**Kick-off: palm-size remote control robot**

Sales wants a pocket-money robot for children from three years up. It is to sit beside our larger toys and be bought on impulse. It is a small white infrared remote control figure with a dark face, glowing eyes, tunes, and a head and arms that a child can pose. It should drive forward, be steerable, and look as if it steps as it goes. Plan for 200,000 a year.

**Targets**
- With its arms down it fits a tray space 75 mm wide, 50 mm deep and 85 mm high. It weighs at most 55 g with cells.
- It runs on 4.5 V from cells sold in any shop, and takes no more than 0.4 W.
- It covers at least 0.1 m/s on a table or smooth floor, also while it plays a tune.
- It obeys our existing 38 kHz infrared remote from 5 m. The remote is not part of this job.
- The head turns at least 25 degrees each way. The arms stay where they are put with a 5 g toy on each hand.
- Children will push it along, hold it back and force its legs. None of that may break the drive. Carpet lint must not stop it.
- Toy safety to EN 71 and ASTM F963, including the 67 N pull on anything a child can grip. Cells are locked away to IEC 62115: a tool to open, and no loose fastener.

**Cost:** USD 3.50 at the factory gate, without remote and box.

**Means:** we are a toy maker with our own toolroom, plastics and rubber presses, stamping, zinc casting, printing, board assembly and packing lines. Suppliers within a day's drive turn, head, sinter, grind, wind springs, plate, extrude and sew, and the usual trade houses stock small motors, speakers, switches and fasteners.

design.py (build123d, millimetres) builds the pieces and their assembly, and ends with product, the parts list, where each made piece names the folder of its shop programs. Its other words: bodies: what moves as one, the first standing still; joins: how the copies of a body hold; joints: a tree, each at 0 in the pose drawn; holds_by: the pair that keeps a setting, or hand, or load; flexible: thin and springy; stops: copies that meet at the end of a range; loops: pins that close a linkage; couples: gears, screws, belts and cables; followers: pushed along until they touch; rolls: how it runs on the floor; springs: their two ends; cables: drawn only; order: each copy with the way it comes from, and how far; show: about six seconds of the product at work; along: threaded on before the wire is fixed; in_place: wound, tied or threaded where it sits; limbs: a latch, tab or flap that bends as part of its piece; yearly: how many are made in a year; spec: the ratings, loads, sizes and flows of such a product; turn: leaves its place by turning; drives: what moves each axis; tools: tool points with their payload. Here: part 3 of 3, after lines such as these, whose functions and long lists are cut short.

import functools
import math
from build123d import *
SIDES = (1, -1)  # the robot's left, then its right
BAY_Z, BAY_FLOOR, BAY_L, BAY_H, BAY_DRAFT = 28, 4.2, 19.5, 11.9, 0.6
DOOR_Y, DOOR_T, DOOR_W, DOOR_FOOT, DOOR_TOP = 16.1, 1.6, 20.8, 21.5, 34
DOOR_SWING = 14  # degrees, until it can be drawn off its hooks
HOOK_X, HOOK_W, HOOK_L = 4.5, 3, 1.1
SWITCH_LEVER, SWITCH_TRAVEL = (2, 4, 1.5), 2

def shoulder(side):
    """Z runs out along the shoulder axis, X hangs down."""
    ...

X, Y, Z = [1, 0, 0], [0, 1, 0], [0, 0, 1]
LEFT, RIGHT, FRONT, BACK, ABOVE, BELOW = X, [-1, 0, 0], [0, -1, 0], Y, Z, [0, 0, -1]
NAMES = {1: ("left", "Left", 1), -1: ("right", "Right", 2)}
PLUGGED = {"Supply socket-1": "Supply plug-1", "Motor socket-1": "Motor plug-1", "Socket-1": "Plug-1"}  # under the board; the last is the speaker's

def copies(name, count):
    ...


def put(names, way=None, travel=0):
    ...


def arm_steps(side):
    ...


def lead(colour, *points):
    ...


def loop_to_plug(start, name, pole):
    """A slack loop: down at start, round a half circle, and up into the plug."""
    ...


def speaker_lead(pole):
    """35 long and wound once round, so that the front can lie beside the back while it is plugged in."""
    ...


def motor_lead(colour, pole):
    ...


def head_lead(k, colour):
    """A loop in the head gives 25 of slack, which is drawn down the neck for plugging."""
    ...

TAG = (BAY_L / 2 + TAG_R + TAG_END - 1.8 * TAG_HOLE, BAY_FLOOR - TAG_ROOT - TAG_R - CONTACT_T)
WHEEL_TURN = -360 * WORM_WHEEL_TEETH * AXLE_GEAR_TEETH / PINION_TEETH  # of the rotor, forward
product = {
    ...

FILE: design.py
    # One rail: 3 x LR44, 4.5 V behind 11 ohm, 0.25 A at most, through J1, the fuse F1, the polarity guard Q2 and the slide switch SW1, which is the only stop.
    # Motor, 45 mA (60 on the ramp, 110 at stall): bridge U2, by J2. Speaker, 40 mA at its peaks: transistor Q1 from the controller U1, by J3.
    # U1 reads the motor's current across 0.5 ohm in U2's return, and breaks off the tune above 75 mA.
    # Eyes, 14 mA at rest and 8 while it drives, from an output of U1, and the infrared receiver, 0.5 mA, to its input: by J4 and five leads through the neck, plugged at both ends.
    # Driving with sound, the rail stands at 3.7 V on new cells and 3.2 V at 1.3 V a cell. The receiver (2.7 V) has a Schottky diode and 100 uF of its own, good for 0.2 s of stall.
    "cables": [
        lead("red", ([*TAG, BAY_Z], FRONT), ([TAG[0], -4, BAY_Z], FRONT), *loop_to_plug((10.4, -6.4), "cells", -1)),
        lead("black", ([-TAG[0], TAG[1], BAY_Z], FRONT), ([-TAG[0], 0.6, 26.3], BELOW), ([-8, TAG[1], 24.5], LEFT), ([3.2, TAG[1], 26.6], LEFT),
             *loop_to_plug((6, 0.4), "cells", 1)),
        motor_lead("blue", 1), motor_lead("red", -1),
        *[speaker_lead(pole) for pole in SIDES],
        *[head_lead(k, colour) for k, colour in enumerate(("red", "black", "yellow", "blue", "white"))],
    ],
    "order": [
        {"group": "motor", "steps": [put(["Motor can-1", "Motor shaft-1"]), put("Worm-1", BELOW, 6)]},
        {"group": "axle", "steps": [put("Axle-1"), put("Clutch spring-1", LEFT, 20), put("Axle gear-1", LEFT, 18), put("Clutch hub-1", LEFT, 15)]},
        *[{"group": f"{name} wheel", "steps": [put(f"{Name} wheel-1"), put(f"Tyre-{k}", LEFT, 5)]} for name, Name, k in NAMES.values()],
        {"group": "gearbox lid", "steps": [put("Right gearbox half-1"), put("Pawl-1", LEFT, 12)]},
        {"group": "drive", "steps": [
            put("Left gearbox half-1"), put(["Gear pin-1", "Roller pin-1"], RIGHT, 16), put("Roller-1", RIGHT, 6), put("@motor", RIGHT, 6), put("@axle", RIGHT, 30),
            put("Compound gear-1", RIGHT, 28), put("Dog carrier-1", RIGHT, 20), put("Ratchet spring-1", RIGHT, 19), put("Ratchet dog-1", RIGHT, 16),
            put("Ratchet wheel-1", RIGHT, 14), put("@gearbox lid", RIGHT, 22), put(copies("Gearbox screw", 2), LEFT, 16),
            put("@left wheel", LEFT, 10), put("@right wheel", RIGHT, 10), put("Crank-1", LEFT, 7), put("Crank-2", RIGHT, 7)]},
        {"group": "eyes", "steps": [put("Eye board-1"), put("Head socket-1", BACK, 4), put("Head plug-2", BACK, 5)]},
        {"group": "head", "steps": [  # the harness's other plug is dropped through the neck before the head is closed
            put("Lower head shell-1"), put("Neck O-ring-1", BELOW, 5), put("Visor-1", ABOVE, 15), put("@eyes", ABOVE, 18), {"put": ["Lead sleeve-1"], "in_place": "threaded"},
            put("Upper head shell-1", ABOVE, 14), put(copies("Head screw", 2), BELOW, 18)]},
        arm_steps(1), arm_steps(-1),
        *[{"group": f"{NAMES[s][0]} peg", "steps": [put(f"Shoulder peg-{NAMES[s][2]}"), put(f"Shoulder O-ring-{NAMES[s][2]}", -shoulder(s).z_dir, 4)]} for s in SIDES],

        {"group": "board", "steps": [put("Main board-1"), put(list(PLUGGED), BELOW, 4), put("Neck socket-1", ABOVE, 4), put(["Slide switch-1", "Switch lever-1"], ABOVE, 4)]},
        {"group": "front", "steps": [put("Torso front-1"), put(["Speaker-1", "Speaker cone-1"], BACK, 14)]},
        # All is laid into the back, from which the sockets stand out; each plug goes in once both ends of its leads are there
        put("Torso back-1"), put(copies("Cell contact", 2), BACK, 18), put("Door nut-1", FRONT, 22), put("@drive", FRONT, 24), put("@board", FRONT, 24),
        put("Motor plug-1", BELOW, 4), put("Supply plug-1", BELOW, 4), put("@head", FRONT, 14), put("Head plug-1", FRONT, 6),
        put("@left peg", FRONT, 12), put("@right peg", FRONT, 12), put("Plug-1", BELOW, 4), put("@front", FRONT, 18), put(copies("Torso screw", 4), BACK, 30),
        put("Left fairing-1", LEFT, 18), put("Right fairing-1", RIGHT, 18), put("Hip screw-1", LEFT, 10), put("Hip screw-2", RIGHT, 10),
        *[put(f"@{NAMES[s][0]} arm", shoulder(s).z_dir, 10) for s in SIDES],
        put("Pull ribbon-1", BACK, 14), put("Cell-1", BACK, 14), put("Cell-2", BACK, 14), put("Cell-3", BACK, 14), put("Screw keeper-1", BACK, 3),
        {"put": ["Cell door-1"], "turn": {"at": [0, DOOR_Y + DOOR_T, DOOR_TOP], "axis": X, "angle": DOOR_SWING}, "path": [[0, 0, -HOOK_L], [0, 8, 0]]},
        put("Door screw-1", BACK, 8),
    ],
    "show": [
        {"move": {"switch": SWITCH_TRAVEL}, "seconds": 0.3},
        {"light": True, "seconds": 0.4},
        {"move": {"left shoulder": 60, "right shoulder": 75, "neck": 25}, "seconds": 1},
        {"move": {"rotor": 3 * WHEEL_TURN}, "seconds": 2, "steady": True},
        {"move": {"left shoulder": 90, "right shoulder": -25, "neck": -25}, "seconds": 1},
        {"move": {"rotor": 4 * WHEEL_TURN, "left shoulder": -30, "right shoulder": 100, "neck": 0}, "seconds": 1.3},
    ],
    "spec": {"size": [63, 40, 75], "grams": 40, "volts": 4.5, "watts": 0.4},
}
